**Hand-over after the visit: lighting for a solvent and grain-handling site**

The customer runs walkways, corridors and plant rooms where gas and combustible dust can be present. They want a fixed, explosion-protected linear LED luminaire for zones 1, 2, 21 and 22 to IEC 60079. It hangs from the ceiling, shining down. We expect to sell 5,000 a year.

**Light and supply**
- At least 3,000 lm for at most 35 W, from 110 to 277 V AC.
- Cable of 3 × 1.5 mm², 8 to 11 mm over the sheath, through an M20 × 1.5 entry with at least 8 mm of thread engaged.
- An outside earth terminal for the plant's 4 mm² bonding wire.

**Surroundings**
- Air from -20 to +40 °C. No outer surface above 80 °C.
- IP66, as the areas are hosed down.
- Ladders and tools knock the lamps. The unguarded light-transmitting part must take the standard's 4 J impact.

**Room and mounting**
- At most 800 mm long over its fittings without the cable, 140 mm wide, and 125 mm down from the ceiling.
- At most 5 kg, because one fitter lifts it overhead and needs a hand free for the tools.
- Fixings are M6 anchors. Pipes and reinforcement decide where they go: 250 to 400 mm apart along the lamp, with the lamp up to 20 mm off centre between them.
- The mounting must carry four times the lamp's weight without yielding.

**Price**
Works cost should be no more than 130 euros, certified bought-in parts included.

**Who makes it**
A mid-sized lighting manufacturer with presses, machining, rubber and plastics moulding, circuit-board assembly, painting, welding and an assembly line. Regular suppliers cover castings, extrusions, glass, springs, turned parts, sheet rubber, adhesives, fasteners and certified electrical components.

The designer's answer:

Places are given as x from mid-length, y from the centre plane, and h from the back of the end caps toward the light.

## What the zones and the ceiling demand

Three demands shape the lamp: nothing may ignite gas or dust, the housing must stay tight from -20 °C to its warm running state, and one person must hang it.

The load case is the mounting. I allow 4.4 kg, so four times the weight is 4 × 4.4 × 9.81 = 173 N. With fixings 250 mm apart, the lamp 20 mm off centre and 5 mm more for the cable end's extra weight, one bracket takes 0.5 + 25/250 = 60%, about 105 N.

## Keep gas from the sparks, or contain the explosion?

| Choice | Option | Outcome |
|---|---|---|
| Protection | Flameproof housing | At 10 bar inside, a window of 105 × 609 mm takes 64 kN. Rejected |
| | Potted driver and LEDs, increased-safety terminals | Housing only keeps out water and dust. **Chosen** |
| Housing | One long die casting | 685 × 126 mm at 60 MPa needs 5.2 MN of clamping. Rejected |
| | Extrusion with cast ends | An end of 126 × 88 mm needs 0.7 MN. **Chosen** |
| Driver | End to end with the LEDs | Adds its 170 mm to 726 mm: 896 mm, over the limit. Rejected |
| | Behind the LEDs | Fits inside the section. **Chosen** |
| Window | 5 mm glass | 0.099 m² weighs 1.2 kg against 0.3 kg for 2.5 mm polycarbonate, taking the lamp past 5 kg. Rejected |
| | Opal polycarbonate | Light and tough, but grows more than metal. **Chosen** |

## Light, and the way out for heat

The board carries 96 white LEDs in two rows, as eight strings of twelve. At 0.75 A and about 36 V it takes 27 W. At 165 lm/W and 85% through the diffuser that is 27 × 165 × 0.85 = 3,790 lm, less the loss in the string resistors.

I allow 18 W of heat from the LEDs. Cost decides the board: 1 mm FR4 instead of aluminium-backed laminate. If copper spreads the heat over 594 × 50 mm, FR4 costs 18 × 0.001 / (0.3 × 0.0297) = 2 K; I allow 4 K. The board lies on an aluminium carrier with a 5.5 mm floor, and ten M3 screws clamp the carrier to shelves in the body.

The body's outer skin is about 0.12 m². Even if all 31 W left through it at 10 W/m²K, it would run 26 K above the air, or 66 °C at 40 °C. The driver is rated for T6 at 40 °C but hangs inside this warmer housing, so one certified for the temperature measured there must be chosen before release.

The carrier is also the potting tray. Kerbs 6.5 mm high and a sponge dam at each end hold clear silicone, which stands 3 mm above a 1.5 mm component height. The bought driver, 21 mm deep, hangs under the carrier and clears the lower screw ports by about 2 mm.

## A plastic window that outgrows its frame

Over 50 K the diffuser grows about 42 × 10⁻⁶ × 609 × 50 = 1.3 mm more than the body. Rigid fixing would bow it. A cord seal would have to slide, and would leave four joints at the corners.

Instead, each toe of the diffuser slides under a lip of the body with 0.6 mm of play in height. Sealant is then gunned into the 2 mm wide, 7.5 mm deep gap between lip and leg. It shears as the diffuser moves, and bonds to the end pads at the corners.

Each end pad is 8 mm silicone squeezed to 6.3 mm, or 21%. The diffuser's end moves 0.5 mm either way over 40 K, so the squeeze there runs from 15 to 28%. Bosses on the inner plate meet the body's screw ports and set the 6.3 mm.

## Two closures at each end

The inner plate closes the ends of body and diffuser, and the one at the cable end carries the terminals. The end cap closes the wiring chamber. Its shoulder squeezes a 4 mm sponge gasket to 2.6 mm, and its well floors stop on the plate's posts. Wiring is therefore done in the open, before the cap slides home.

Both ends use the same cap and plate: one die for each, which serves the cost aim. The far cap's M20 entry takes a breathing plug.

## Hanging it single-handed

Fixed holes can't follow anchors that move. A slotted rail on the body's back holds M6 bolt heads, 10 mm across flats in a 10.5 mm slot, so each bracket slides to suit. The rail stands outside the sealed wall.

The brackets go up first. Flanged nuts, 14.2 mm across, pass 15.5 mm eyes in them. A 12 mm push across hangs the lamp, and both hands are free to tighten.

The bracket is weakest beside the eye: 52.5 N × 38.5 mm / 15.7 mm³ = 129 MPa, with feet free to slide and the anchors at the outer ends of their slots. Annealed 304 yields at about 205 MPa. The strip is 2.5 mm thick because 2 mm would reach 129 × (2.5/2)² = 202 MPa, with no room for thin strip or a heavier lamp.

## Materials and processes at 5,000 a year

| Piece | Material | Process | What it asks of the shape |
|---|---|---|---|
| Body | 6063-T6 | Extrude, saw, mill, drill, tap, powder coat | Screw ports open by a slit, rounded tips, room for the coat |
| Carrier | 6063-T6 | Extrude, saw, drill, tap | Floor thick enough for threads |
| Diffuser | Opal polycarbonate | Extrude, saw, anneal | Even 2.5 mm wall |
| End cap | A380 | Die cast, tap, powder coat | Draft, parting at the mouth, contact faces masked |
| Inner plate | A380 | Die cast, drill, tap | Draft on posts, stops and rib |
| End pad | Silicone sheet | Die cut | Webs at least as wide as the sheet is thick |
| Cap gasket, dam | Silicone sponge | Die cut; cut from strip | Stock thickness |
| Screw plug | Silicone | Compression mould | Parting under the head |
| Bracket | Stainless 304, 2.5 mm | Progressive die | 2.5 mm inside bends |
| Rating plate | 5052 | Blank, anodise, mark | Rounded corners |
| LED board | FR4 | Etch, place, reflow | Parts on one side |

Bought: certified driver, terminal block, gland and breathing plug, plus grommet, entry washers, sealants, potting, bonded screw seals, earth parts and fasteners.

## Order of assembly

1. Screw board and driver to the carrier, solder the leads, fit the dams, pot and cure.
2. Fit the outside earth screw and slide the bracket bolts into the rail. Only 3 mm is left beside the rail once the caps are on.
3. Screw the carrier into the body and slide the diffuser in.
4. Fit pads and inner plates, then gun in the long seals.
5. Mount the terminal block. Screw the gland and breathing plug into the caps, feed the cable through the entry cap, and wire the terminals and earths.
6. Fit gaskets and caps, screw them down over bonded seals, and push in the plugs.
7. Test, then bond the rating plate on.

## Check against the brief

| Target | Verdict |
|---|---|
| Zones 1, 2, 21, 22 | To be tested and certified as a whole |
| 3,000 lm, 35 W | Estimated 3,500 to 3,800 lm and 29 to 31 W; to be tested |
| 110 to 277 V | Met by the driver's rating |
| Cable, M20 × 1.5 | Met: gland takes 6 to 12 mm, 8.5 mm of thread engaged |
| Outside earth, 4 mm² | Met: M4 screw with two clamp plates |
| 80 °C surface | 66 °C by the sum above; to be tested |
| IP66, -20 to +40 °C | Missed until the end pads keep their squeeze, then to be tested; see below |
| 4 J impact | To be tested |
| 800 × 140 × 125 mm | Met: 726 × 126 × 109 mm with gland, plug and brackets |
| 5 kg | Estimated 4.4 kg; to be weighed |
| M6 anchors, 250 to 400 mm apart, 20 mm off centre | Met: a bolt must reach 400/2 + 20 = 220 mm from mid-length and can slide to 294 mm; the brackets close up to 30 mm apart |
| Four times the weight | To be tested: 129 MPa at the worst spacing, against a yield of about 205 MPa |
| 130 euros | Not costed; FR4, shared end castings and as-extruded screw ports serve it. Certified parts must be quoted and the works cost added up before release |

**Weak spots**
- I want solid seals squeezed 10 to 30%. With the worst saw cuts, sheet thickness and temperature, the pad under the diffuser may range from about 4 to 33%. It stays in contact but leaves that band, so this need is missed. The pad must be moulded instead of cut, thicker and to closer limits, on longer stops; its thickness has to be worked out together with the saw's limits, and it costs a mould and some length.
- The lamp's room is sealed for life. Changing a driver means cutting both long seals in a workshop.
- The large plastic window can hold static charge, which also needs testing. A spark from it could light the gas, so the rating plate, which is read from below, carries a static warning. The instructions have the window wiped only with a damp cloth and the lamp hung clear of blown dust and steam. Whether a grain-handling site can keep to that is still to be asked of the buyer; if not, the window needs a static-dissipative coating.

**Open points**
- The model that follows still has the die-cut pads.
- They hold up its release, as IP66 rests on them.
- So do the choice of driver, the works cost and the buyer's answer on static.

design.py (build123d, millimetres) builds the pieces and their assembly, and ends with product, the parts list, where each made piece names the folder of its shop programs. Its other words: bodies: what moves as one, the first standing still; joins: how the copies of a body hold; joints: a tree, each at 0 in the pose drawn; holds_by: the pair that keeps a setting, or hand, or load; stops: copies that meet at the end of a range; cables: drawn only; order: each copy with the way it comes from, and how far; show: about six seconds of the product at work; stands: false if it is held, hung or bolted down; mounted: what a wall, door or bench holds; in_place: wound, tied or threaded where it sits; carries: the load of its use; yearly: how many are made in a year; spec: the ratings, loads, sizes and flows of such a product.

FILE: design.py
from math import cos, radians, tan

from build123d import *


# Section: places in it are (y, h), with h above the underside of the caps
HALF_WIDTH, HEIGHT = 63, 88
CORNERS = [(45, 0), (62, 30), (HALF_WIDTH, 50), (46, 81), (25, HEIGHT)]  # one side of the cap's mouth
CORNER_RADII, LEAST_RADIUS = [5, 12, 12, 12, 15], 2.5
INSET = 3  # body, pads and inner plates lie so far inside the cap's outline

# Body
BODY_LENGTH, RIM_H, TIP_RADIUS = 609, 56.5, 0.5
FLUTES_H, FLUTE_D, FLUTE_DEPTH = [35, 40.5, 46, 52.5], 3, 1.2
BODY_WALL, WEB, PLAY, CARRIER_PLAY = 3, 2, 0.3, 0.5
TOE_PLAY = 0.6  # between each toe of the diffuser and its lip, so that it slides in the coated groove
SHELF_Y, SHELF_H, SHELF, FENCE_H = 35, 43, 4.5, 48
SLOT_MOUTH, SLOT_WIDTH, SLOT_HEIGHT, SLOT_LIP = 6.6, 10.5, 4.5, 2.5  # keeps ISO 4017 M6 heads from turning, also when coated
DRAIN = 3  # between each end of the rail and the cap
PORTS, PORT_D, PORT_WALL, PORT_SLIT, STEM = [(14.5, 16), (46.5, 38.5)], 3.3, 2.5, 1.7, 7  # for 4.2 tapping screws
BOND_AT, BOND_THREAD, BOND_DRILL = (280, PORTS[0][0]), 8.2, 9.4  # the outside earth terminal, for 4 mm2
RAIL_WIDTH, RAIL_H = SLOT_WIDTH + 2 * BODY_WALL, INSET - SLOT_HEIGHT - SLOT_LIP

# Diffuser and seals
DIFFUSER_INSET, DIFFUSER_RADII, LEG_Y = 4, [5, 12, 12, 22, 50], 52.5
DIFFUSER_WALL, TOE, TOE_TOP = 2.5, 3.5, 49
BEAD = 2  # width of each long seal, a bead of sealant that shears as the diffuser grows
PAD, PAD_GAP = 8, 6.3  # 30 Shore A; stays in contact from -20 to 60 C, but is too thin to keep 10 to 30% squeeze with the worst saw cuts and sheet
GASKET, GASKET_GAP, GASKET_WIDTH = 4, 2.6, 4  # sponge, squeezed by 35%
LIP_Y = LEG_Y + BEAD
FENCE_Y = LEG_Y - DIFFUSER_WALL - PLAY - WEB

# Inner plate and terminal block
PLATE, RIB_INSET, RIB_HEIGHT, BOSS_DRAFT, CAST_RADIUS = 4, 7.2, 4, 3, 0.8
BOSS_D, STOP_HOLE, POST_D, POST_THREAD, POST_DRILL = 9, 6, 9.5, 10.5, 12.5
WIRE_H, WINDOW_D, GROMMET_D, GROMMET_BARB, GROMMET_BORE, GROMMET_LIP = 30, 12, 15, 13, 8, 2
TERMINAL_H, TERMINAL_FIXING, POLE_PITCH, CLAMP_PITCH, PLINTH = 66, 44, 12, 5, 1.5
TERMINAL_DEPTH, TERMINAL_HEIGHT, CLAMP_HEIGHT, CLAMP_D, CLAMP_DEPTH, EAR = 16, 14, 5, 4, 6, 1.5
TERMINAL_SCREWS = [(TERMINAL_FIXING / 2, TERMINAL_H), (-TERMINAL_FIXING / 2, TERMINAL_H)]
EARTH_AT, EARTH_BOSS = (-30, 34), 3

# End cap, screw plugs and rating plate
CAP_LENGTH, CAP_DRAFT, CAP_EDGE, SKIRT = 42, 2, 2, 2
LAP, CAP_FLOOR, CHAMBER_INSET, CORE_DRAFT = 4, 3, 6.2, 2.5
ENTRY_H, ENTRY_D, ENTRY_PITCH = HEIGHT / 2, 20, 1.5  # for a gland M20 x 1.5
HEX_FLATS, HEX_HEIGHT, HEX_CORNER = 32, 5, 3
COLLAR_D, COLLAR_HEIGHT, ENTRY_CHAMFER = 27, 2, 0.3
WELLS, PLUG_D, PLUG_HEAD = [(32, 12.5), (43, 50)], 15, 3
WELL_D, WELL_DEPTH, WELL_FLOOR, WELL_BOSS, WELL_HOLE = 12, 13, 3, 16, 4.8
PLUG_STEM, PLUG_HOLLOW, PLUG_RINGS, PLUG_GRIP = 7, 6.5, (2, 4.5), 0.6
LABEL_SIZE, LABEL_CORNER = (45, 33, 0.5), 1
SHOULDER = LAP + PAD_GAP + PLATE + GASKET_GAP
POST_TOP = CAP_LENGTH - WELL_DEPTH - WELL_FLOOR - LAP - PAD_GAP

# Gland and cable
GLAND_FLATS, GLAND_NUT_FLATS, GLAND_LENGTH = 24, 22, 23
CABLE_D, CABLE_OUT, CABLE_SAG = 11, 70, 5
ENTRY_SEAL_D, ENTRY_SEAL, ENTRY_GAP = 26, 1.5, 1.2
GLAND_THREAD, CORE_D, LEAD_D = 10, 3, 2.2

# Carrier, LED board and driver
FLANGE, BED, KERB, DAM, DAM_SQUEEZE = 2.5, 5.5, 6.5, 3, 0.5
BOARD_LENGTH, BOARD_WIDTH, BOARD, BOARD_HOLE = 594, 50, 1, 3.5
TALLEST_PART, COVER, BOARD_END = 1.5, 3, 2  # IEC 60079-18: 3 of compound over the lead joints, and beyond the copper at each end
LED_PITCH, LED_ROW, LEDS_IN_STRING, STRINGS_IN_ROW = 12, 13, 12, 4
BOARD_SCREWS = [(k * 135, 0) for k in range(-2, 3)]
CARRIER_SCREW_Y = 39.5
CARRIER_SCREWS = [(x, side * CARRIER_SCREW_Y) for x, y in BOARD_SCREWS for side in (1, -1)]
FEED_X, FEED_PITCH, FEED_HOLE = -288, 4.8, 12
DRIVER_SIZE, DRIVER_FIXING = (150, 40, 21), (160, 28)
CARRIER_EARTH = (230, -14)
TROUGH, POTTING_LENGTH = BOARD_WIDTH + 2, BOARD_LENGTH + 2 * BOARD_END
CARRIER_LENGTH = POTTING_LENGTH + 2 * DAM

# Bracket
BRACKETS_X = (148, -158)  # where they are slid to
BRACKET_WIDTH, BRACKET_SPAN, STRIP = 30, 110, 2.5
LEG_ANGLE, HEEL_Y, BEND_RADIUS, FOOT_CORNER = 65, 38, 2.5, 1
ANCHOR_Y, ANCHOR_SLOT = 47, (9, 7)  # for M6 anchors
BRACKET_HEIGHT = 17
EYE_D, EYE_Y = 15.5, 12  # the keyhole passes the lock nut's flange
KNEE_Y = HEEL_Y - (BRACKET_HEIGHT - STRIP) / tan(radians(LEG_ANGLE))
LIFT = BRACKET_HEIGHT - RAIL_H  # from the feet up to the caps

# Fasteners
M3_CLEAR, M6_CLEAR, M4_CORE, M6_FLATS = 3.4, 6.6, 3.3, 10
SPRING_WASHER, LUG, LUG_LENGTH = 0.5, 0.8, 13
SCREW_SEAL, CLAMP_PLATE, CLAMP_PLATE_SIDE = 1, 1.2, 12

STANDING = (Align.CENTER, Align.CENTER, Align.MIN)
HANGING = (Align.CENTER, Align.CENTER, Align.MAX)


def both_sides(half):
    """The places of one side, then their mirror images, in order round the section."""
    return [*half, *((-y, h) for y, h in reversed(half))]


def outline(inset, radii=CORNER_RADII):
    """The faceted section, so far inside the cap's mouth."""
    with BuildSketch(mode=Mode.PRIVATE) as section:
        Polygon(*both_sides(CORNERS), align=None)
        if inset:
            offset(amount=-inset, kind=Kind.INTERSECTION)
        for corner, radius in zip(both_sides(CORNERS), radii + radii[::-1]):
            fillet(section.vertices().sort_by_distance(corner)[0], max(radius - inset, LEAST_RADIUS))
    return section.sketch


def band(y0, y1, h0, h1, mode=Mode.ADD):
    """A rectangle of the section, by its edges, and its mirror image."""
    with Locations(*both_sides([((y0 + y1) / 2, (h0 + h1) / 2)])):
        Rectangle(y1 - y0, h1 - h0, mode=mode)


def kinks(section):
    """The sharp corners of a sketch."""
    edges = section.sketch_local.wire().order_edges()
    points = [a @ 1 for a, b in zip(edges, edges[1:] + edges[:1]) if (a % 1).get_angle(b % 0) > 10]
    return [section.vertices().sort_by_distance(point)[0] for point in points]


def edges_at(part, z):
    """The edges of a part that lie flat at that height."""
    return part.edges().filter_by(Plane.XY).filter_by_position(Axis.Z, z - 0.01, z + 0.01)


def flat_at(part, z):
    """The largest flat face of a part at that height."""
    return part.faces().filter_by(Plane.XY).filter_by_position(Axis.Z, z - 0.01, z + 0.01).sort_by(SortBy.AREA)[-1]


def roots_at(part, z):
    """The edges at which bosses stand on that face."""
    return flat_at(part, z).inner_wires().edges()


def pins(places, d, z, height, mode=Mode.ADD):
    """Round bosses or cored holes that are d across at z and narrow by their draft."""
    with Locations(*(Pos(*place, z) * Rot(0 if height > 0 else 180, 0, 0) for place in places)):
        Cone(d / 2, d / 2 - abs(height) * tan(radians(BOSS_DRAFT)), abs(height), align=STANDING, mode=mode)


def body_section():
    skin, port_y = outline(INSET), PORTS[0][0]
    # Four flutes leave the ribs of each side
    flutes = [((skin & Edge.make_line((0, h), (HALF_WIDTH, h))).edge().length + FLUTE_D / 2 - FLUTE_DEPTH, h) for h in FLUTES_H]
    with BuildSketch(Plane.YZ, mode=Mode.PRIVATE) as section:
        add(skin)
        add(outline(INSET + BODY_WALL), mode=Mode.SUBTRACT)
        # A shelf on each side bears carrier and diffuser; it is thicker where it is tapped
        band(SHELF_Y, HALF_WIDTH, SHELF_H - WEB, RIM_H)
        band(SHELF_Y, PORTS[1][0], SHELF_H - SHELF, SHELF_H)
        add(skin, mode=Mode.INTERSECT)
        band(0, HALF_WIDTH, RIM_H, HEIGHT, Mode.SUBTRACT)
        # The diffuser's groove lies between a lip and a low fence, which leaves the pad free to follow the leg
        band(0, LIP_Y, SHELF_H, RIM_H, Mode.SUBTRACT)
        band(0, LEG_Y + TOE + PLAY, SHELF_H, TOE_TOP + TOE_PLAY, Mode.SUBTRACT)
        band(FENCE_Y, FENCE_Y + WEB, SHELF_H, FENCE_H)
        # The bolt slot lies in a rail that stands on the back, outside the sealed wall
        band(0, RAIL_WIDTH / 2, RAIL_H, INSET)
        band(0, SLOT_WIDTH / 2, RAIL_H + SLOT_LIP, INSET, Mode.SUBTRACT)
        band(0, SLOT_MOUTH / 2, RAIL_H, INSET, Mode.SUBTRACT)
        # Screw ports: the lower ones stand on stems and open upward, the upper ones downward
        band(port_y - STEM / 2, port_y + STEM / 2, INSET + BODY_WALL, PORTS[0][1])
        with Locations(*both_sides(PORTS)):
            Circle(PORT_D / 2 + PORT_WALL)
            Circle(PORT_D / 2, mode=Mode.SUBTRACT)
        for (y, h), way in zip(PORTS, (1, -1)):
            band(y - PORT_SLIT / 2, y + PORT_SLIT / 2, *sorted((h, h + way * 2 * PORT_WALL)), Mode.SUBTRACT)
        with Locations(*both_sides(flutes)):
            Circle(FLUTE_D / 2, mode=Mode.SUBTRACT)
        fillet(kinks(section), TIP_RADIUS)
    return section.sketch


def make_body():
    with BuildPart() as body:
        extrude(body_section(), BODY_LENGTH / 2, both=True)
        # The rail ends short of the caps, so that its slot drains onto the back
        with Locations((BODY_LENGTH / 2, 0, INSET), (-BODY_LENGTH / 2, 0, INSET)):
            Box(2 * (LAP + DRAIN), 2 * RAIL_WIDTH, INSET - RAIL_H, align=HANGING, mode=Mode.SUBTRACT)
        with Locations(*(Pos(*place, SHELF_H) for place in CARRIER_SCREWS)):
            Cylinder(3 / 2, SHELF, align=HANGING, mode=Mode.SUBTRACT)
        # The outside earth screw ends blind in a stem
        with Locations(Pos(*BOND_AT, INSET)):
            Cylinder(4 / 2, BOND_THREAD, align=STANDING, mode=Mode.SUBTRACT)
            Cylinder(M4_CORE / 2, BOND_DRILL, align=STANDING, mode=Mode.SUBTRACT)
    return body.part


def make_diffuser():
    with BuildPart() as diffuser:
        with BuildSketch(Plane.YZ) as section:
            add(outline(DIFFUSER_INSET, DIFFUSER_RADII))
            band(LEG_Y, HALF_WIDTH, 0, HEIGHT, Mode.SUBTRACT)
            band(0, HALF_WIDTH, 0, SHELF_H, Mode.SUBTRACT)
            with BuildSketch(mode=Mode.SUBTRACT):
                add(outline(DIFFUSER_INSET + DIFFUSER_WALL, DIFFUSER_RADII))
                band(LEG_Y - DIFFUSER_WALL, HALF_WIDTH, 0, HEIGHT, Mode.SUBTRACT)
            # Each toe slides in under a lip with play, and makes the floor of a long seal
            band(LEG_Y, LEG_Y + TOE, TOE_TOP - DIFFUSER_WALL, TOE_TOP)
            fillet(kinks(section), TIP_RADIUS)
        extrude(amount=BODY_LENGTH / 2, both=True)
    return diffuser.part


def make_long_seal():
    # Gunned in between lip and leg once both ends are shut, so that it also sticks to the pads
    with BuildPart() as bead:
        Box(BODY_LENGTH, BEAD, RIM_H - TOE_TOP, align=STANDING)
        chamfer(edges_at(bead, 0).filter_by(Axis.X), TIP_RADIUS)
    return bead.part


def make_carrier():
    with BuildPart() as carrier:
        with BuildSketch(Plane.YZ) as section:
            band(0, FENCE_Y - CARRIER_PLAY, 0, FLANGE)
            band(0, TROUGH / 2, 0, BED)
            band(TROUGH / 2, TROUGH / 2 + WEB, 0, BED + KERB)
            fillet(kinks(section), TIP_RADIUS)
        extrude(amount=CARRIER_LENGTH / 2, both=True)
        with Locations(*CARRIER_SCREWS):
            Hole(M3_CLEAR / 2)
        with Locations(*BOARD_SCREWS, *GridLocations(*DRIVER_FIXING, 2, 2)):
            Hole(3 / 2)
        with Locations(CARRIER_EARTH):
            Hole(4 / 2)
        with Locations((FEED_X, 0)):
            Hole(FEED_HOLE / 2)
    return carrier.part


def make_led_board():
    with BuildPart() as board:
        Box(BOARD_LENGTH, BOARD_WIDTH, BOARD, align=STANDING)
        with Locations(*BOARD_SCREWS):
            Hole(BOARD_HOLE / 2)
    return board.part


def make_dam():
    # Shuts one end of the carrier's trough, and stays there
    with BuildPart() as dam:
        Box(DAM, TROUGH + 2 * DAM_SQUEEZE, KERB, align=STANDING)
    return dam.part


def make_encapsulation():
    # Poured between the dams; it also flows round the LEDs and resistors
    with BuildPart() as layer:
        Box(POTTING_LENGTH, TROUGH, BOARD + TALLEST_PART + COVER, align=STANDING)
        chamfer(edges_at(layer, 0).filter_by(Axis.X), TIP_RADIUS)
        Box(BOARD_LENGTH, BOARD_WIDTH, BOARD, align=STANDING, mode=Mode.SUBTRACT)
        with Locations(*BOARD_SCREWS):
            Cylinder(2.8, BOARD + 2.4, align=STANDING, mode=Mode.SUBTRACT)
    return layer.part


def make_lead_potting():
    # Covers the solder joints under the board, holds the DC leads and shuts the trough's floor before the pour
    with BuildPart() as potting:
        Cylinder(FEED_HOLE / 2, BED, align=STANDING)
        with GridLocations(FEED_PITCH, 0, 2, 1):
            Hole(LEAD_D / 2)
    return potting.part


def make_end_pad():
    with BuildPart() as pad:
        with BuildSketch():
            add(outline(INSET))
            with Locations(*both_sides(PORTS)):
                Circle(BOSS_D / 2, mode=Mode.SUBTRACT)
            with Locations((0, WIRE_H)):
                Circle(GROMMET_D / 2, mode=Mode.SUBTRACT)
        extrude(amount=PAD)
    return pad.part


def make_cap_gasket():
    # It fits round the inner plate's rib and is stuck to the rim outside it
    with BuildPart() as gasket:
        with BuildSketch():
            add(outline(RIB_INSET - GASKET_WIDTH))
            add(outline(RIB_INSET), mode=Mode.SUBTRACT)
        extrude(amount=GASKET)
    return gasket.part


def make_inner_plate():
    face = Plane.XY.offset(PLATE)
    with BuildPart() as plate:
        extrude(outline(INSET), PLATE, taper=BOSS_DRAFT)
        # The rib stiffens the plate and locates the gasket
        extrude(face * outline(RIB_INSET), RIB_HEIGHT, taper=BOSS_DRAFT)
        fillet(roots_at(plate, PLATE), CAST_RADIUS)
        pocket = extrude(face.offset(RIB_HEIGHT) * outline(RIB_INSET + WEB), RIB_HEIGHT, taper=BOSS_DRAFT, mode=Mode.PRIVATE)
        mirror(pocket, face.offset(RIB_HEIGHT), mode=Mode.SUBTRACT)
        fillet(flat_at(plate, PLATE).edges(), CAST_RADIUS)
        # Posts for the cap, a plinth for the terminal block and the earth boss
        pins(both_sides(WELLS), POST_D, PLATE, POST_TOP - PLATE)
        with BuildSketch(face):
            with Locations((0, TERMINAL_H)):
                RectangleRounded(TERMINAL_FIXING + BOSS_D, TERMINAL_DEPTH, 3)
        extrude(amount=PLINTH, taper=BOSS_DRAFT)
        pins([EARTH_AT], BOSS_D, PLATE, EARTH_BOSS)
        fillet(roots_at(plate, PLATE), CAST_RADIUS)
        # Stops pass through the pad and meet the body's ports
        pins(both_sides(PORTS), BOSS_D, 0, -PAD_GAP)
        fillet(roots_at(plate, 0), CAST_RADIUS)
        pins(both_sides(PORTS), STOP_HOLE, -PAD_GAP, PAD_GAP + PLATE, Mode.SUBTRACT)
        pins([(0, WIRE_H)], WINDOW_D, PLATE, -PLATE, Mode.SUBTRACT)
        with Locations(*(Pos(*place, POST_TOP) for place in both_sides(WELLS))):
            Cylinder(4 / 2, POST_THREAD, align=HANGING, mode=Mode.SUBTRACT)
            Cylinder(M4_CORE / 2, POST_DRILL, align=HANGING, mode=Mode.SUBTRACT)
        with Locations(*TERMINAL_SCREWS):
            Hole(3 / 2)
        with Locations(EARTH_AT):
            Hole(4 / 2)
    return plate.part


def make_end_cap():
    # Both ends take the same cap
    floor, seat = CAP_LENGTH - CAP_FLOOR, CAP_LENGTH - WELL_DEPTH
    foot = seat - WELL_FLOOR
    with BuildPart() as cap:
        extrude(outline(0), CAP_LENGTH, taper=CAP_DRAFT)
        fillet(edges_at(cap, CAP_LENGTH), CAP_EDGE)
        with BuildSketch(Plane.XY.offset(CAP_LENGTH)) as boss:
            with Locations((0, ENTRY_H)):
                RegularPolygon(HEX_FLATS / 2, 6, major_radius=False)
            fillet(boss.vertices(), HEX_CORNER)
        extrude(amount=HEX_HEIGHT, taper=BOSS_DRAFT)
        fillet(roots_at(cap, CAP_LENGTH), CAST_RADIUS)
        # The skirt laps over body and diffuser; the shoulder behind it bears on the gasket
        extrude(outline(SKIRT), SHOULDER, taper=CORE_DRAFT, mode=Mode.SUBTRACT)
        fillet(edges_at(cap, SHOULDER), CAST_RADIUS)
        extrude(Pos(0, 0, SHOULDER) * outline(CHAMBER_INSET), foot - SHOULDER, taper=CORE_DRAFT, mode=Mode.SUBTRACT)
        # The bosses of the lower wells blend into the chamber's wall; the upper ones stand free
        with BuildSketch(Plane.XY.offset(foot)) as chamber:
            add(outline(CHAMBER_INSET + (foot - SHOULDER) * tan(radians(CORE_DRAFT))))
            with Locations(*both_sides(WELLS[:1])):
                Circle(WELL_BOSS / 2 - (floor - foot) * tan(radians(BOSS_DRAFT)), mode=Mode.SUBTRACT)
            fillet(kinks(chamber), 1.5)
        core = extrude(amount=floor - foot, mode=Mode.PRIVATE)
        add(core.solid().draft(core.faces().filter_by(Plane.XY, reverse=True), Plane.XY.offset(foot), CORE_DRAFT), mode=Mode.SUBTRACT)
        pins(both_sides(WELLS[1:]), WELL_BOSS, floor, foot - floor)
        pins([(0, ENTRY_H)], COLLAR_D, floor, -COLLAR_HEIGHT)
        fillet(flat_at(cap, floor).edges(), CAST_RADIUS)
        pins(both_sides(WELLS), WELL_D, CAP_LENGTH, -WELL_DEPTH, Mode.SUBTRACT)
        fillet(edges_at(cap, seat), CAST_RADIUS)
        pins(both_sides(WELLS), WELL_HOLE, foot, WELL_FLOOR, Mode.SUBTRACT)
        with Locations((0, ENTRY_H, CAP_LENGTH + HEX_HEIGHT)):
            CounterSinkHole(ENTRY_D / 2, ENTRY_D / 2 + ENTRY_CHAMFER, counter_sink_angle=90)
    return cap.part


def make_screw_plug():
    with BuildPart() as plug:
        Cylinder(PLUG_D / 2, PLUG_HEAD, align=STANDING)
        fillet(edges_at(plug, PLUG_HEAD), PLUG_HEAD / 2)
        pins([(0, 0)], WELL_D, 0, -PLUG_STEM)
        chamfer(edges_at(plug, -PLUG_STEM), 0.6)
        # Two rings grip and seal the well
        for depth in PLUG_RINGS:
            with Locations((0, 0, -depth)):
                Torus(WELL_D / 2 - depth * tan(radians(BOSS_DRAFT)), PLUG_GRIP)
        pins([(0, 0)], PLUG_HOLLOW, -PLUG_STEM, PLUG_STEM, Mode.SUBTRACT)
    return plug.part


def make_rating_plate():
    with BuildPart() as label:
        with BuildSketch():
            RectangleRounded(*LABEL_SIZE[:2], LABEL_CORNER)
        extrude(amount=LABEL_SIZE[2])
    return label.part

def make_bracket():
    back = STRIP * tan(radians(LEG_ANGLE / 2))
    inner, outer = BEND_RADIUS, BEND_RADIUS + STRIP
    upper = [(BRACKET_SPAN / 2, STRIP), (HEEL_Y, STRIP), (KNEE_Y, BRACKET_HEIGHT)]
    lower = [(BRACKET_SPAN / 2, 0), (HEEL_Y - back, 0), (KNEE_Y - back, BRACKET_HEIGHT - STRIP)]
    with BuildPart() as bracket:
        with BuildSketch(Plane.YZ):
            with BuildLine():
                top = FilletPolyline(*both_sides(upper), radius=[inner, outer, outer, inner])
                under = FilletPolyline(*both_sides(lower), radius=[outer, inner, inner, outer])
                Line(top @ 0, under @ 0)
                Line(top @ 1, under @ 1)
            make_face()
        extrude(amount=BRACKET_WIDTH / 2, both=True)
        fillet(bracket.edges().filter_by(Axis.Z), FOOT_CORNER)
        with BuildSketch():
            with GridLocations(0, 2 * ANCHOR_Y, 1, 2):
                SlotOverall(*ANCHOR_SLOT, rotation=90)
            # The brackets go up first; the lamp's slackened nuts pass the eyes, and a push across hangs it in the slots
            SlotCenterPoint((0, EYE_Y / 2), (0, 0), M6_CLEAR)
            with Locations((0, EYE_Y)):
                Circle(EYE_D / 2)
        extrude(amount=BRACKET_HEIGHT, mode=Mode.SUBTRACT)
    return bracket.part


# Bought parts


def hexagon(flats, z, height):
    """A hexagon along z with chamfered corners."""
    with BuildPart(mode=Mode.PRIVATE) as nut:
        with Locations((0, 0, z)):
            Cylinder(flats * 0.58, height, align=STANDING)
        chamfer(nut.edges().filter_by(GeomType.CIRCLE), flats * 0.03, flats * 0.03)
        with BuildSketch(Plane.XY.offset(z)):
            RegularPolygon(flats / 2, 6, major_radius=False, rotation=30)
        extrude(amount=height, mode=Mode.INTERSECT)
    return nut.part

def make_gland():
    with BuildPart() as gland:
        Cylinder(ENTRY_D / 2, GLAND_THREAD, align=HANGING)
        add(hexagon(GLAND_FLATS, 0, 3.5))
        Cylinder(ENTRY_D / 2, GLAND_LENGTH, align=STANDING)
        fillet(edges_at(gland, GLAND_LENGTH), 2.5)
        with Locations((0, 0, 9)):
            Cylinder(GLAND_FLATS / 2, 4, align=STANDING)
        add(hexagon(GLAND_NUT_FLATS, 13, 7.5))
        Hole(CABLE_D / 2)
    return gland.part


def make_breather():
    # Shuts the spare entry and lets the housing breathe
    with BuildPart() as breather:
        Cylinder(ENTRY_D / 2, GLAND_THREAD, align=HANGING)
        add(hexagon(GLAND_FLATS, 0, 6))
    return breather.part


def make_driver():
    length, width, height = DRIVER_SIZE
    with BuildPart() as driver:
        Box(length, width, height, align=HANGING)
        fillet(edges_at(driver, -height).filter_by(Axis.X), 3)
        Box(DRIVER_FIXING[0] + 10, width, EAR, align=HANGING)
        with GridLocations(*DRIVER_FIXING, 2, 2):
            Hole(M3_CLEAR / 2)
    return driver.part


def make_terminal_block():
    # Both clamps of each pole open toward the cable entry
    with BuildPart() as block:
        Box(3 * POLE_PITCH, TERMINAL_DEPTH, TERMINAL_HEIGHT, align=STANDING)
        Box(TERMINAL_FIXING + 8, 10, EAR, align=STANDING)
        with GridLocations(TERMINAL_FIXING, 0, 2, 1):
            Hole(M3_CLEAR / 2)
        with GridLocations(POLE_PITCH, 0, 3, 1), GridLocations(CLAMP_PITCH, 0, 2, 1):
            with Locations((0, 0, TERMINAL_HEIGHT)):
                Hole(CLAMP_D / 2, 4)
            with Locations((0, -TERMINAL_DEPTH / 2, CLAMP_HEIGHT)):
                Cylinder(CLAMP_D / 2, 2 * CLAMP_DEPTH, rotation=(90, 0, 0), mode=Mode.SUBTRACT)
    return block.part


def make_grommet():
    with BuildPart() as grommet:
        Cylinder(WINDOW_D / 2, PLATE, align=STANDING)
        Cone(WINDOW_D / 2 - 0.5, GROMMET_BARB / 2, GROMMET_LIP, align=HANGING)
        with Locations((0, 0, PLATE)):
            Cylinder(GROMMET_D / 2, GROMMET_LIP, align=STANDING)
        Hole(GROMMET_BORE / 2)
    return grommet.part


def make_ring(outside, bore, thickness):
    with BuildPart() as ring:
        Cylinder(outside / 2, thickness, align=STANDING)
        Hole(bore / 2)
    return ring.part


def make_lug():
    with BuildPart() as lug:
        Cylinder(4, LUG, align=STANDING)
        Box(LUG_LENGTH, 3, LUG, align=(Align.MIN, Align.CENTER, Align.MIN))
        with Locations((LUG_LENGTH - 3, 0, 2)):
            Cylinder(1.9, 6, rotation=(0, 90, 0))
        Hole(4.3 / 2)
    return lug.part


def make_clamp_plate():
    # Two of them grip the plant's bonding wire; the rail keeps them from turning
    with BuildPart() as plate:
        Box(CLAMP_PLATE_SIDE, CLAMP_PLATE_SIDE, CLAMP_PLATE, align=STANDING)
        fillet(plate.edges().filter_by(Axis.Z), 1)
        Hole(4.3 / 2)
    return plate.part


def make_pan_screw(d, length, head_d, head):
    with BuildPart() as screw:
        Cylinder(head_d / 2, head, align=STANDING)
        fillet(edges_at(screw, head), head / 2)
        with Locations((0, 0, head)):
            Box(d, d / 5, head, mode=Mode.SUBTRACT)
            Box(d / 5, d, head, mode=Mode.SUBTRACT)
        Cylinder(d / 2, length, align=HANGING)
    return screw.part


def make_cap_screw():
    with BuildPart() as screw:
        Cylinder(7 / 2, 4, align=STANDING)
        with BuildSketch(Plane.XY.offset(4)):
            RegularPolygon(3 / 2, 6, major_radius=False)
        extrude(amount=-2.2, mode=Mode.SUBTRACT)
        Cylinder(4 / 2, 12, align=HANGING)
    return screw.part


def make_bolt(d, length, flats, head):
    with BuildPart() as bolt:
        add(hexagon(flats, 0, head))
        Cylinder(d / 2, length, align=HANGING)
    return bolt.part


def make_lock_nut():
    with BuildPart() as nut:
        Cylinder(14.2 / 2, 1.1, align=STANDING)
        add(hexagon(M6_FLATS, 0, 7))
        Cylinder(9 / 2, 9.1, align=STANDING)
        Hole(6 / 2)
    return nut.part


# Where things stand
PLATE_X = BODY_LENGTH / 2 + PAD_GAP
CAP_X = BODY_LENGTH / 2 - LAP
FACE_X = CAP_X + CAP_LENGTH
GLAND_X = FACE_X + HEX_HEIGHT + ENTRY_GAP
TERMINAL_X = PLATE_X + PLATE + PLINTH
EARTH_X = PLATE_X + PLATE + EARTH_BOSS
CARRIER_Z = LIFT + SHELF_H
BOARD_Z = CARRIER_Z + BED
FLIP = Rot(180, 0, 0)


def entry_end(x, place=(0, 0)):
    """A place in the section, x from the middle toward the cable, with z pointing outward."""
    return Location(Plane.YZ.offset(x)) * Pos(place[0], place[1] + LIFT)


def far_end(x, place=(0, 0)):
    return Rot(0, 0, 180) * entry_end(x, place)


def both_ends(x, places=((0, 0),)):
    return [end(x, place) for end in (entry_end, far_end) for place in places]


if __name__ == "__main__":
    cap, plate, pad, gasket, plug = make_end_cap(), make_inner_plate(), make_end_pad(), make_cap_gasket(), make_screw_plug()
    bead, dam, bracket, bolt, nut = make_long_seal(), make_dam(), make_bracket(), make_bolt(6, 16, M6_FLATS, 4), make_lock_nut()
    small_screw, earth_screw, tapping_screw = make_pan_screw(3, 6, 5.6, 2.4), make_pan_screw(4, 6, 8, 3.1), make_pan_screw(4.2, 22, 8, 3.5)
    cap_screw, lug, spring_washer = make_cap_screw(), make_lug(), make_ring(9, 4.3, SPRING_WASHER)
    entry_seal, screw_seal = make_ring(ENTRY_SEAL_D, ENTRY_D, ENTRY_SEAL), make_ring(9, 4.6, SCREW_SEAL)
    carrier_screw, clamp_plate, bond = make_pan_screw(3, 8, 5.6, 2.4), make_clamp_plate(), Pos(*BOND_AT, LIFT + INSET) * FLIP
    earths = [entry_end(EARTH_X, EARTH_AT), Pos(*CARRIER_EARTH, CARRIER_Z) * FLIP]
    cap_top = entry_end(CAP_X, (0, HEIGHT)) * Rot(CAP_DRAFT - 90, 0, 0)
    assembly = Compound(children=[
        Pos(0, 0, LIFT) * make_body(),  # Body-1
        Pos(0, 0, LIFT) * make_diffuser(),  # Diffuser-1
        *[Pos(0, side * (LEG_Y + BEAD / 2), LIFT + TOE_TOP) * bead for side in (1, -1)],  # Long seal
        Pos(0, 0, CARRIER_Z) * make_carrier(),  # Carrier-1
        *[Pos(*place, CARRIER_Z + FLANGE) * carrier_screw for place in CARRIER_SCREWS],  # Carrier screw
        Pos(0, 0, BOARD_Z) * make_led_board(),  # LED board-1
        *[Pos(*place, BOARD_Z + BOARD) * small_screw for place in BOARD_SCREWS],  # Board screw
        *[Pos(way * (POTTING_LENGTH + DAM) / 2, 0, BOARD_Z) * dam for way in (1, -1)],  # Dam
        Pos(0, 0, BOARD_Z) * make_encapsulation(),  # Encapsulation-1
        Pos(FEED_X, 0, CARRIER_Z) * make_lead_potting(),  # Lead potting-1
        Pos(0, 0, CARRIER_Z) * make_driver(),  # Driver-1
        *[Pos(0, 0, CARRIER_Z - EAR) * place * FLIP * small_screw for place in GridLocations(*DRIVER_FIXING, 2, 2)],  # Driver screw
        *[place * pad for place in both_ends(PLATE_X - (PAD + PAD_GAP) / 2)],  # End pad
        *[place * plate for place in both_ends(PLATE_X)],  # Inner plate
        *[place * tapping_screw for place in both_ends(PLATE_X + PLATE, both_sides(PORTS))],  # Plate screw
        entry_end(PLATE_X, (0, WIRE_H)) * make_grommet(),  # Grommet-1
        entry_end(TERMINAL_X, (0, TERMINAL_H)) * make_terminal_block(),  # Terminal block-1
        *[entry_end(TERMINAL_X + EAR, place) * small_screw for place in TERMINAL_SCREWS],  # Terminal screw
        *[place * lug for place in earths],  # Earth lug
        *[place * spring_washer for place in (*(earth * Pos(0, 0, LUG) for earth in earths), bond * Pos(0, 0, 2 * CLAMP_PLATE))],  # Spring washer
        *[place * Pos(0, 0, LUG + SPRING_WASHER) * earth_screw for place in earths],  # Earth screw
        *[bond * Pos(0, 0, z) * clamp_plate for z in (0, CLAMP_PLATE)],  # Earth clamp
        bond * Pos(0, 0, 2 * CLAMP_PLATE + SPRING_WASHER) * make_bolt(4, 10, 7, 2.8),  # Outside earth screw-1
        *[place * gasket for place in both_ends(PLATE_X + PLATE - (GASKET - GASKET_GAP) / 4)],  # Cap gasket
        *[place * cap for place in both_ends(CAP_X)],  # End cap
        *[place * screw_seal for place in both_ends(FACE_X - WELL_DEPTH, both_sides(WELLS))],  # Screw seal
        *[place * cap_screw for place in both_ends(FACE_X - WELL_DEPTH + SCREW_SEAL, both_sides(WELLS))],  # Cap screw
        *[place * plug for place in both_ends(FACE_X, both_sides(WELLS))],  # Screw plug
        *[place * entry_seal for place in both_ends(GLAND_X - (ENTRY_SEAL + ENTRY_GAP) / 2, [(0, ENTRY_H)])],  # Entry seal
        entry_end(GLAND_X, (0, ENTRY_H)) * make_gland(),  # Cable gland-1
        far_end(GLAND_X, (0, ENTRY_H)) * make_breather(),  # Breather plug-1
        cap_top * Pos(0, -CAP_LENGTH / 2) * make_rating_plate(),  # Rating plate-1
        *[Pos(x, 0, 0) * bracket for x in BRACKETS_X],  # Bracket
        *[Pos(x, 0, BRACKET_HEIGHT + SLOT_LIP) * Rot(0, 0, 30) * bolt for x in BRACKETS_X],  # Bracket bolt
        *[Pos(x, 0, BRACKET_HEIGHT - STRIP) * FLIP * nut for x in BRACKETS_X],  # Lock nut
    ])


def copies(name, first, last):
    return [f"{name}-{n}" for n in range(first, last + 1)]


def at_end(name, n):
    """The four copies at the entry end (1) or the far end (2)."""
    return copies(name, 4 * n - 3, 4 * n)


def put(names, way, travel):
    return {"put": names, "from": way, "travel": travel}


def lead(finish, *points, d=LEAD_D):
    """A wire through points (x, y, h, direction)."""
    return {"d": d, "finish": finish, "through": [["frame", [x, y, h + LIFT], way] for x, y, h, way in points]}


def supply(y):
    """The run of the supply cable, from its free end in through the gland."""
    nut_x = GLAND_X + GLAND_LENGTH
    return [(nut_x + CABLE_OUT, y, ENTRY_H - CABLE_SAG, [-1, 0, 0.1]), (nut_x, y, ENTRY_H, BACK), (SHEATH_X, y, ENTRY_H, BACK)]


def clamp(pole, side, way):
    """A wire's run in one clamp of a pole: in from the mouth (UP), or out to it (DOWN)."""
    y = pole * POLE_PITCH + side * CLAMP_PITCH / 2
    return [(CLAMP_X, y, h, way) for h in (CLAMP_H, CLAMP_H + CLAMP_DEPTH)[::way[2]]]


def close_end(n, way, plate):
    """The steps that seal the cut ends of body and diffuser."""
    return [put([f"End pad-{n}"], way, 20), put([plate], way, 20), put(at_end("Plate screw", n), way, 40)]


def fit_cap(n, way, fitting):
    """The steps that fit out one cap and close its wiring chamber."""
    return [{"group": f"cap {n}", "steps": [{"put": [f"End cap-{n}"]}, put([f"Entry seal-{n}"], way, 10), put([fitting], way, 20)]},
            put([f"Cap gasket-{n}"], way, 30), put([f"@cap {n}"], way, 45),
            put(at_end("Screw seal", n), way, 20), put(at_end("Cap screw", n), way, 40), put(at_end("Screw plug", n), way, 15)]


OUT, BACK, UP, DOWN = [1, 0, 0], [-1, 0, 0], [0, 0, 1], [0, 0, -1]
CLAMP_X, CLAMP_H = TERMINAL_X + CLAMP_HEIGHT, TERMINAL_H - TERMINAL_DEPTH / 2
SHEATH_X, DRIVER_X, DRIVER_H = FACE_X - CAP_FLOOR - COLLAR_HEIGHT, DRIVER_SIZE[0] / 2, SHELF_H - DRIVER_SIZE[2] / 2
LIVE, EARTH, NEUTRAL = "brown plastic", "#9fbf28 plastic", "blue plastic"
ENTRY_THREAD = [{"male": True, "d": ENTRY_D, "pitch": ENTRY_PITCH, "from": [0, 0, 0], "to": [0, 0, -GLAND_THREAD]}]
YELLOW = "#f0b820 paint"
BRACKETS = [(1, "entry bracket", OUT), (2, "far bracket", BACK)]
SLIDE_IN = BRACKET_WIDTH - (BRACKETS_X[0] - BRACKETS_X[1])
SLIDE_OUT = {n: CAP_X - abs(x) - M6_FLATS / 2 / cos(radians(30)) for n, x in enumerate(BRACKETS_X, 1)}

product = {
    "name": "Explosion-protected linear LED luminaire",
    "yearly": 5000,
    "pieces": {
        "Body": {"folder": "body", "material": "aluminium 6063-T6", "finish": YELLOW},
        # A UV-stabilised opal grade, annealed after extrusion
        "Diffuser": {"folder": "diffuser", "material": "PC", "finish": "opal white plastic"},
        "Carrier": {"folder": "carrier", "material": "aluminium 6063-T6", "finish": "aluminium"},
        "LED board": {"folder": "led_board", "material": "FR4", "finish": "white plastic"},
        # Dams and cap gaskets are closed-cell silicone sponge with a self-adhesive back
        "Dam": {"folder": "dam", "material": "foam", "finish": "white rubber"},
        "Cap gasket": {"folder": "cap_gasket", "material": "foam", "finish": "white rubber"},
        "End pad": {"folder": "end_pad", "material": "silicone", "finish": "white rubber"},
        "Inner plate": {"folder": "inner_plate", "material": "aluminium A380", "finish": "aluminium"},
        "End cap": {"folder": "end_cap", "material": "aluminium A380", "finish": YELLOW},
        "Screw plug": {"folder": "screw_plug", "material": "silicone", "finish": "#e6dcd8 rubber"},
        # Marked with the ratings and "WARNING - POTENTIAL ELECTROSTATIC CHARGING HAZARD - SEE INSTRUCTIONS"
        "Rating plate": {"folder": "rating_plate", "material": "aluminium 5052-H32", "finish": "aluminium"},
        "Bracket": {"folder": "bracket", "material": "stainless steel 304", "finish": "stainless steel"},
        "Encapsulation": {"bought": "clear silicone potting compound", "material": "silicone", "finish": "clear"},
        "Long seal": {"bought": "neutral-cure silicone sealant for polycarbonate, 25% movement", "material": "silicone", "finish": "#f0f0ee rubber"},
        "Lead potting": {"bought": "non-slump silicone potting compound for the lead hole", "material": "silicone", "finish": "clear"},
        "Driver": {"bought": "Ex mb IIC potted LED driver for T6 at 40 C, 110-277 V AC 30 W, isolated constant current 0.75 A from 30 to 42 V, "
                             "with fuse, thermal cut-out and 6 kV surge protection",
                   "material": "aluminium 6063-T6", "finish": "aluminium", "grams": 300},
        "Terminal block": {"bought": "Ex e terminal block, 3 ways with two clamps each on one side, 2.5 mm2, 440 V 21 A", "material": "PA6", "finish": "grey plastic", "grams": 18},
        "Cable gland": {"bought": "Ex e cable gland M20x1.5 for cable 6 to 12, nickel-plated brass", "material": "brass C360", "finish": "nickel", "grams": 50, "threads": ENTRY_THREAD},
        "Breather plug": {"bought": "Ex e membrane vent plug M20x1.5 IP66, nickel-plated brass", "material": "brass C360", "finish": "nickel", "grams": 35, "threads": ENTRY_THREAD},
        "Entry seal": {"bought": "sealing washer M20, 26 x 20 x 1.5", "material": "rubber EPDM", "finish": "black rubber"},
        # Its lip seals the head to the floor of the well and its ring takes the clamp; drawn as one ring
        "Screw seal": {"bought": "self-centring bonded seal M4, 4.6 x 9 x 1, stainless ring with EPDM lip", "material": "stainless steel 304", "finish": "stainless steel"},
        "Grommet": {"bought": "snap-in grommet for a 12 mm hole in a 4 mm panel, bore 8", "material": "rubber EPDM", "finish": "black rubber"},
        "Earth lug": {"bought": "ring terminal M4 for 1.5 mm2, tinned", "material": "copper", "finish": "tin"},
        "Earth clamp": {"bought": "square terminal washer M4, 12 x 12 x 1.2, for 4 mm2", "material": "stainless steel 304", "finish": "stainless steel"},
        "Outside earth screw": {"bought": "ISO4017 M4x10", "finish": "stainless steel"},
        "Carrier screw": {"bought": "ISO7045 M3x8", "finish": "stainless steel"},
        "Board screw": {"bought": "ISO7045 M3x6", "finish": "stainless steel"},
        "Driver screw": {"bought": "ISO7045 M3x6", "finish": "stainless steel"},
        "Terminal screw": {"bought": "ISO7045 M3x6", "finish": "stainless steel"},
        "Earth screw": {"bought": "ISO7045 M4x6", "finish": "stainless steel"},
        "Spring washer": {"bought": "DIN137 M4", "finish": "stainless steel"},  # waved, drawn flat as tightened
        "Plate screw": {"bought": "TAPPING 4.2x22", "finish": "stainless steel"},
        "Cap screw": {"bought": "ISO4762 M4x12", "finish": "stainless steel"},
        "Bracket bolt": {"bought": "ISO4017 M6x16", "finish": "stainless steel"},
        "Lock nut": {"bought": "DIN 6926 M6 flanged nylon-insert nut", "material": "stainless steel 304", "finish": "stainless steel",
                     "threads": [{"male": False, "d": 6, "pitch": 1, "from": [0, 0, 0], "to": [0, 0, 9.1]}]},
    },
    "bodies": {"frame": ["Body-1"], **{name: [f"Bracket-{n}", f"Bracket bolt-{n}", f"Lock nut-{n}"] for n, name, way in BRACKETS}},
    # With its nut loosened a bracket slides from the other bracket until its bolt meets the cap; tightened, it clamps the lips of the slot
    "joints": [{"name": name, "type": "slide", "on": "frame", "moves": name, "at": [BRACKETS_X[n - 1], 0, BRACKET_HEIGHT],
                "axis": way, "range": [SLIDE_IN, SLIDE_OUT[n]], "holds_by": [f"Bracket-{n}", "Body-1"]} for n, name, way in BRACKETS],
    "stops": [{"joint": name, "at": at, "between": pair} for n, name, way in BRACKETS
              for at, pair in ((SLIDE_IN, [f"Bracket-{n}", f"Bracket-{3 - n}"]), (SLIDE_OUT[n], [f"Bracket bolt-{n}", f"End cap-{n}"]))],
    # Pottings and long seals are their own glue: they cure in place and stick to all that they touch
    "joins": [["Rating plate-1", "End cap-1", "glue"], ["Encapsulation-1", "Carrier-1", "glue"], ["Lead potting-1", "Carrier-1", "glue"],
              ["Grommet-1", "Inner plate-1", "snap"],
              *([f"Long seal-{n}", other, "glue"] for n in (1, 2) for other in ("Body-1", "Diffuser-1")),
              *([f"Cap gasket-{n}", f"Inner plate-{n}", "glue"] for n in (1, 2)),
              *([f"Dam-{n}", "Carrier-1", "glue"] for n in (1, 2)),
              *([plug, f"End cap-{n}", "press"] for n in (1, 2) for plug in at_end("Screw plug", n))],
    "cables": [
        lead("black rubber", *supply(0), d=CABLE_D),
        # Its cores turn once, on a radius of four diameters, into the clamps; the earth core is the longest
        *(lead(colour, *supply(pole * CORE_D), *clamp(pole, -1, UP), d=CORE_D) for pole, colour in ((-1, EARTH), (0, LIVE), (1, NEUTRAL))),
        # Live and neutral go on through the grommet to the driver
        *(lead(colour, *clamp(pole, 1, DOWN), (PLATE_X + PLATE, side * 1.3, WIRE_H - 0.8, BACK), (PLATE_X - PAD, side * 1.3, WIRE_H - 0.8, BACK),
               (DRIVER_X, side * 6, DRIVER_H, BACK))
          for pole, side, colour in ((0, -1, LIVE), (1, 1, NEUTRAL))),
        # Earth leads to the inner plate and to the carrier; in the clamp they share one twin ferrule
        lead(EARTH, *clamp(-1, 1, DOWN), (EARTH_X + 2, EARTH_AT[0] + LUG_LENGTH, EARTH_AT[1], [0, -1, 0])),
        lead(EARTH, *clamp(-1, 1, DOWN), (PLATE_X + PLATE, 0, WIRE_H + 1.5, BACK),
             (PLATE_X - PAD, 0, WIRE_H + 1.5, BACK), (CARRIER_EARTH[0] + LUG_LENGTH, CARRIER_EARTH[1], SHELF_H - 2, BACK)),
        # The driver's output rises through the carrier into the board's holes
        *(lead(colour, (-DRIVER_X, side * 6, DRIVER_H, BACK), (FEED_X + 15, side * LEAD_D, DRIVER_H, BACK),
               (FEED_X + side * FEED_PITCH / 2, 0, SHELF_H - 2, UP), (FEED_X + side * FEED_PITCH / 2, 0, SHELF_H + BED, UP))
          for side, colour in ((-1, "red plastic"), (1, "black plastic"))),
    ],

    # Board and carrier are laid on thermal grease and the DC leads soldered before the potting;
    # the terminals are wired in the open, and the cap then slides home along the cable
    "order": [
        {"group": "engine", "steps": [
            {"put": ["Carrier-1"]}, put(["LED board-1"], UP, 15), put(copies("Board screw", 1, 5), UP, 20),
            put(["Driver-1"], DOWN, 15), put(copies("Driver screw", 1, 4), DOWN, 35),
            put(["Earth lug-2"], DOWN, 10), put(["Spring washer-2"], DOWN, 10), put(["Earth screw-2"], DOWN, 15),
            put(copies("Dam", 1, 2), UP, 15), {"put": ["Lead potting-1"], "in_place": "poured"}, {"put": ["Encapsulation-1"], "in_place": "poured"}]},
        {"group": "entry plate", "steps": [{"put": ["Inner plate-1"]}, put(["Grommet-1"], OUT, 20)]},
        {"put": ["Body-1"]},
        put(["Earth clamp-1"], DOWN, 15), put(["Earth clamp-2"], DOWN, 15), put(["Spring washer-3"], DOWN, 15), put(["Outside earth screw-1"], DOWN, 20),
        put(["Bracket bolt-1"], OUT, 180), put(["Bracket bolt-2"], BACK, 180), put(copies("Bracket", 1, 2), DOWN, 25), put(copies("Lock nut", 1, 2), DOWN, 20),
        put(["@engine"], UP, 45), put(copies("Carrier screw", 1, 10), UP, 25), put(["Diffuser-1"], OUT, BODY_LENGTH + 10),
        *close_end(1, OUT, "@entry plate"), *close_end(2, BACK, "Inner plate-2"),
        {"put": copies("Long seal", 1, 2), "in_place": "poured"},
        put(["Terminal block-1"], OUT, 20), put(copies("Terminal screw", 1, 2), OUT, 25),
        put(["Earth lug-1"], OUT, 20), put(["Spring washer-1"], OUT, 20), put(["Earth screw-1"], OUT, 25),
        *fit_cap(1, OUT, "Cable gland-1"), *fit_cap(2, BACK, "Breather plug-1"),
        put(["Rating plate-1"], UP, 15),
    ],
    "show": [*({"move": {name: slide for n, name, way in BRACKETS}, "seconds": 1} for slide in (130, -100, 0)), {"light": True, "seconds": 3}],
    "stands": False,
    "mounted": ["Bracket-1", "Bracket-2"],
    "carries": [{"on": ["Body-1"], "newtons": 175, "way": UP}],  # four times its weight; in use it hangs from the brackets, diffuser down
    "spec": {"volts": 230, "watts": 30, "ip": 66, "size": [None, 126, None], "celsius": [-20, 40], "use": "outdoor", "mates": [["End cap-1", "M20x1.5"]]},
}
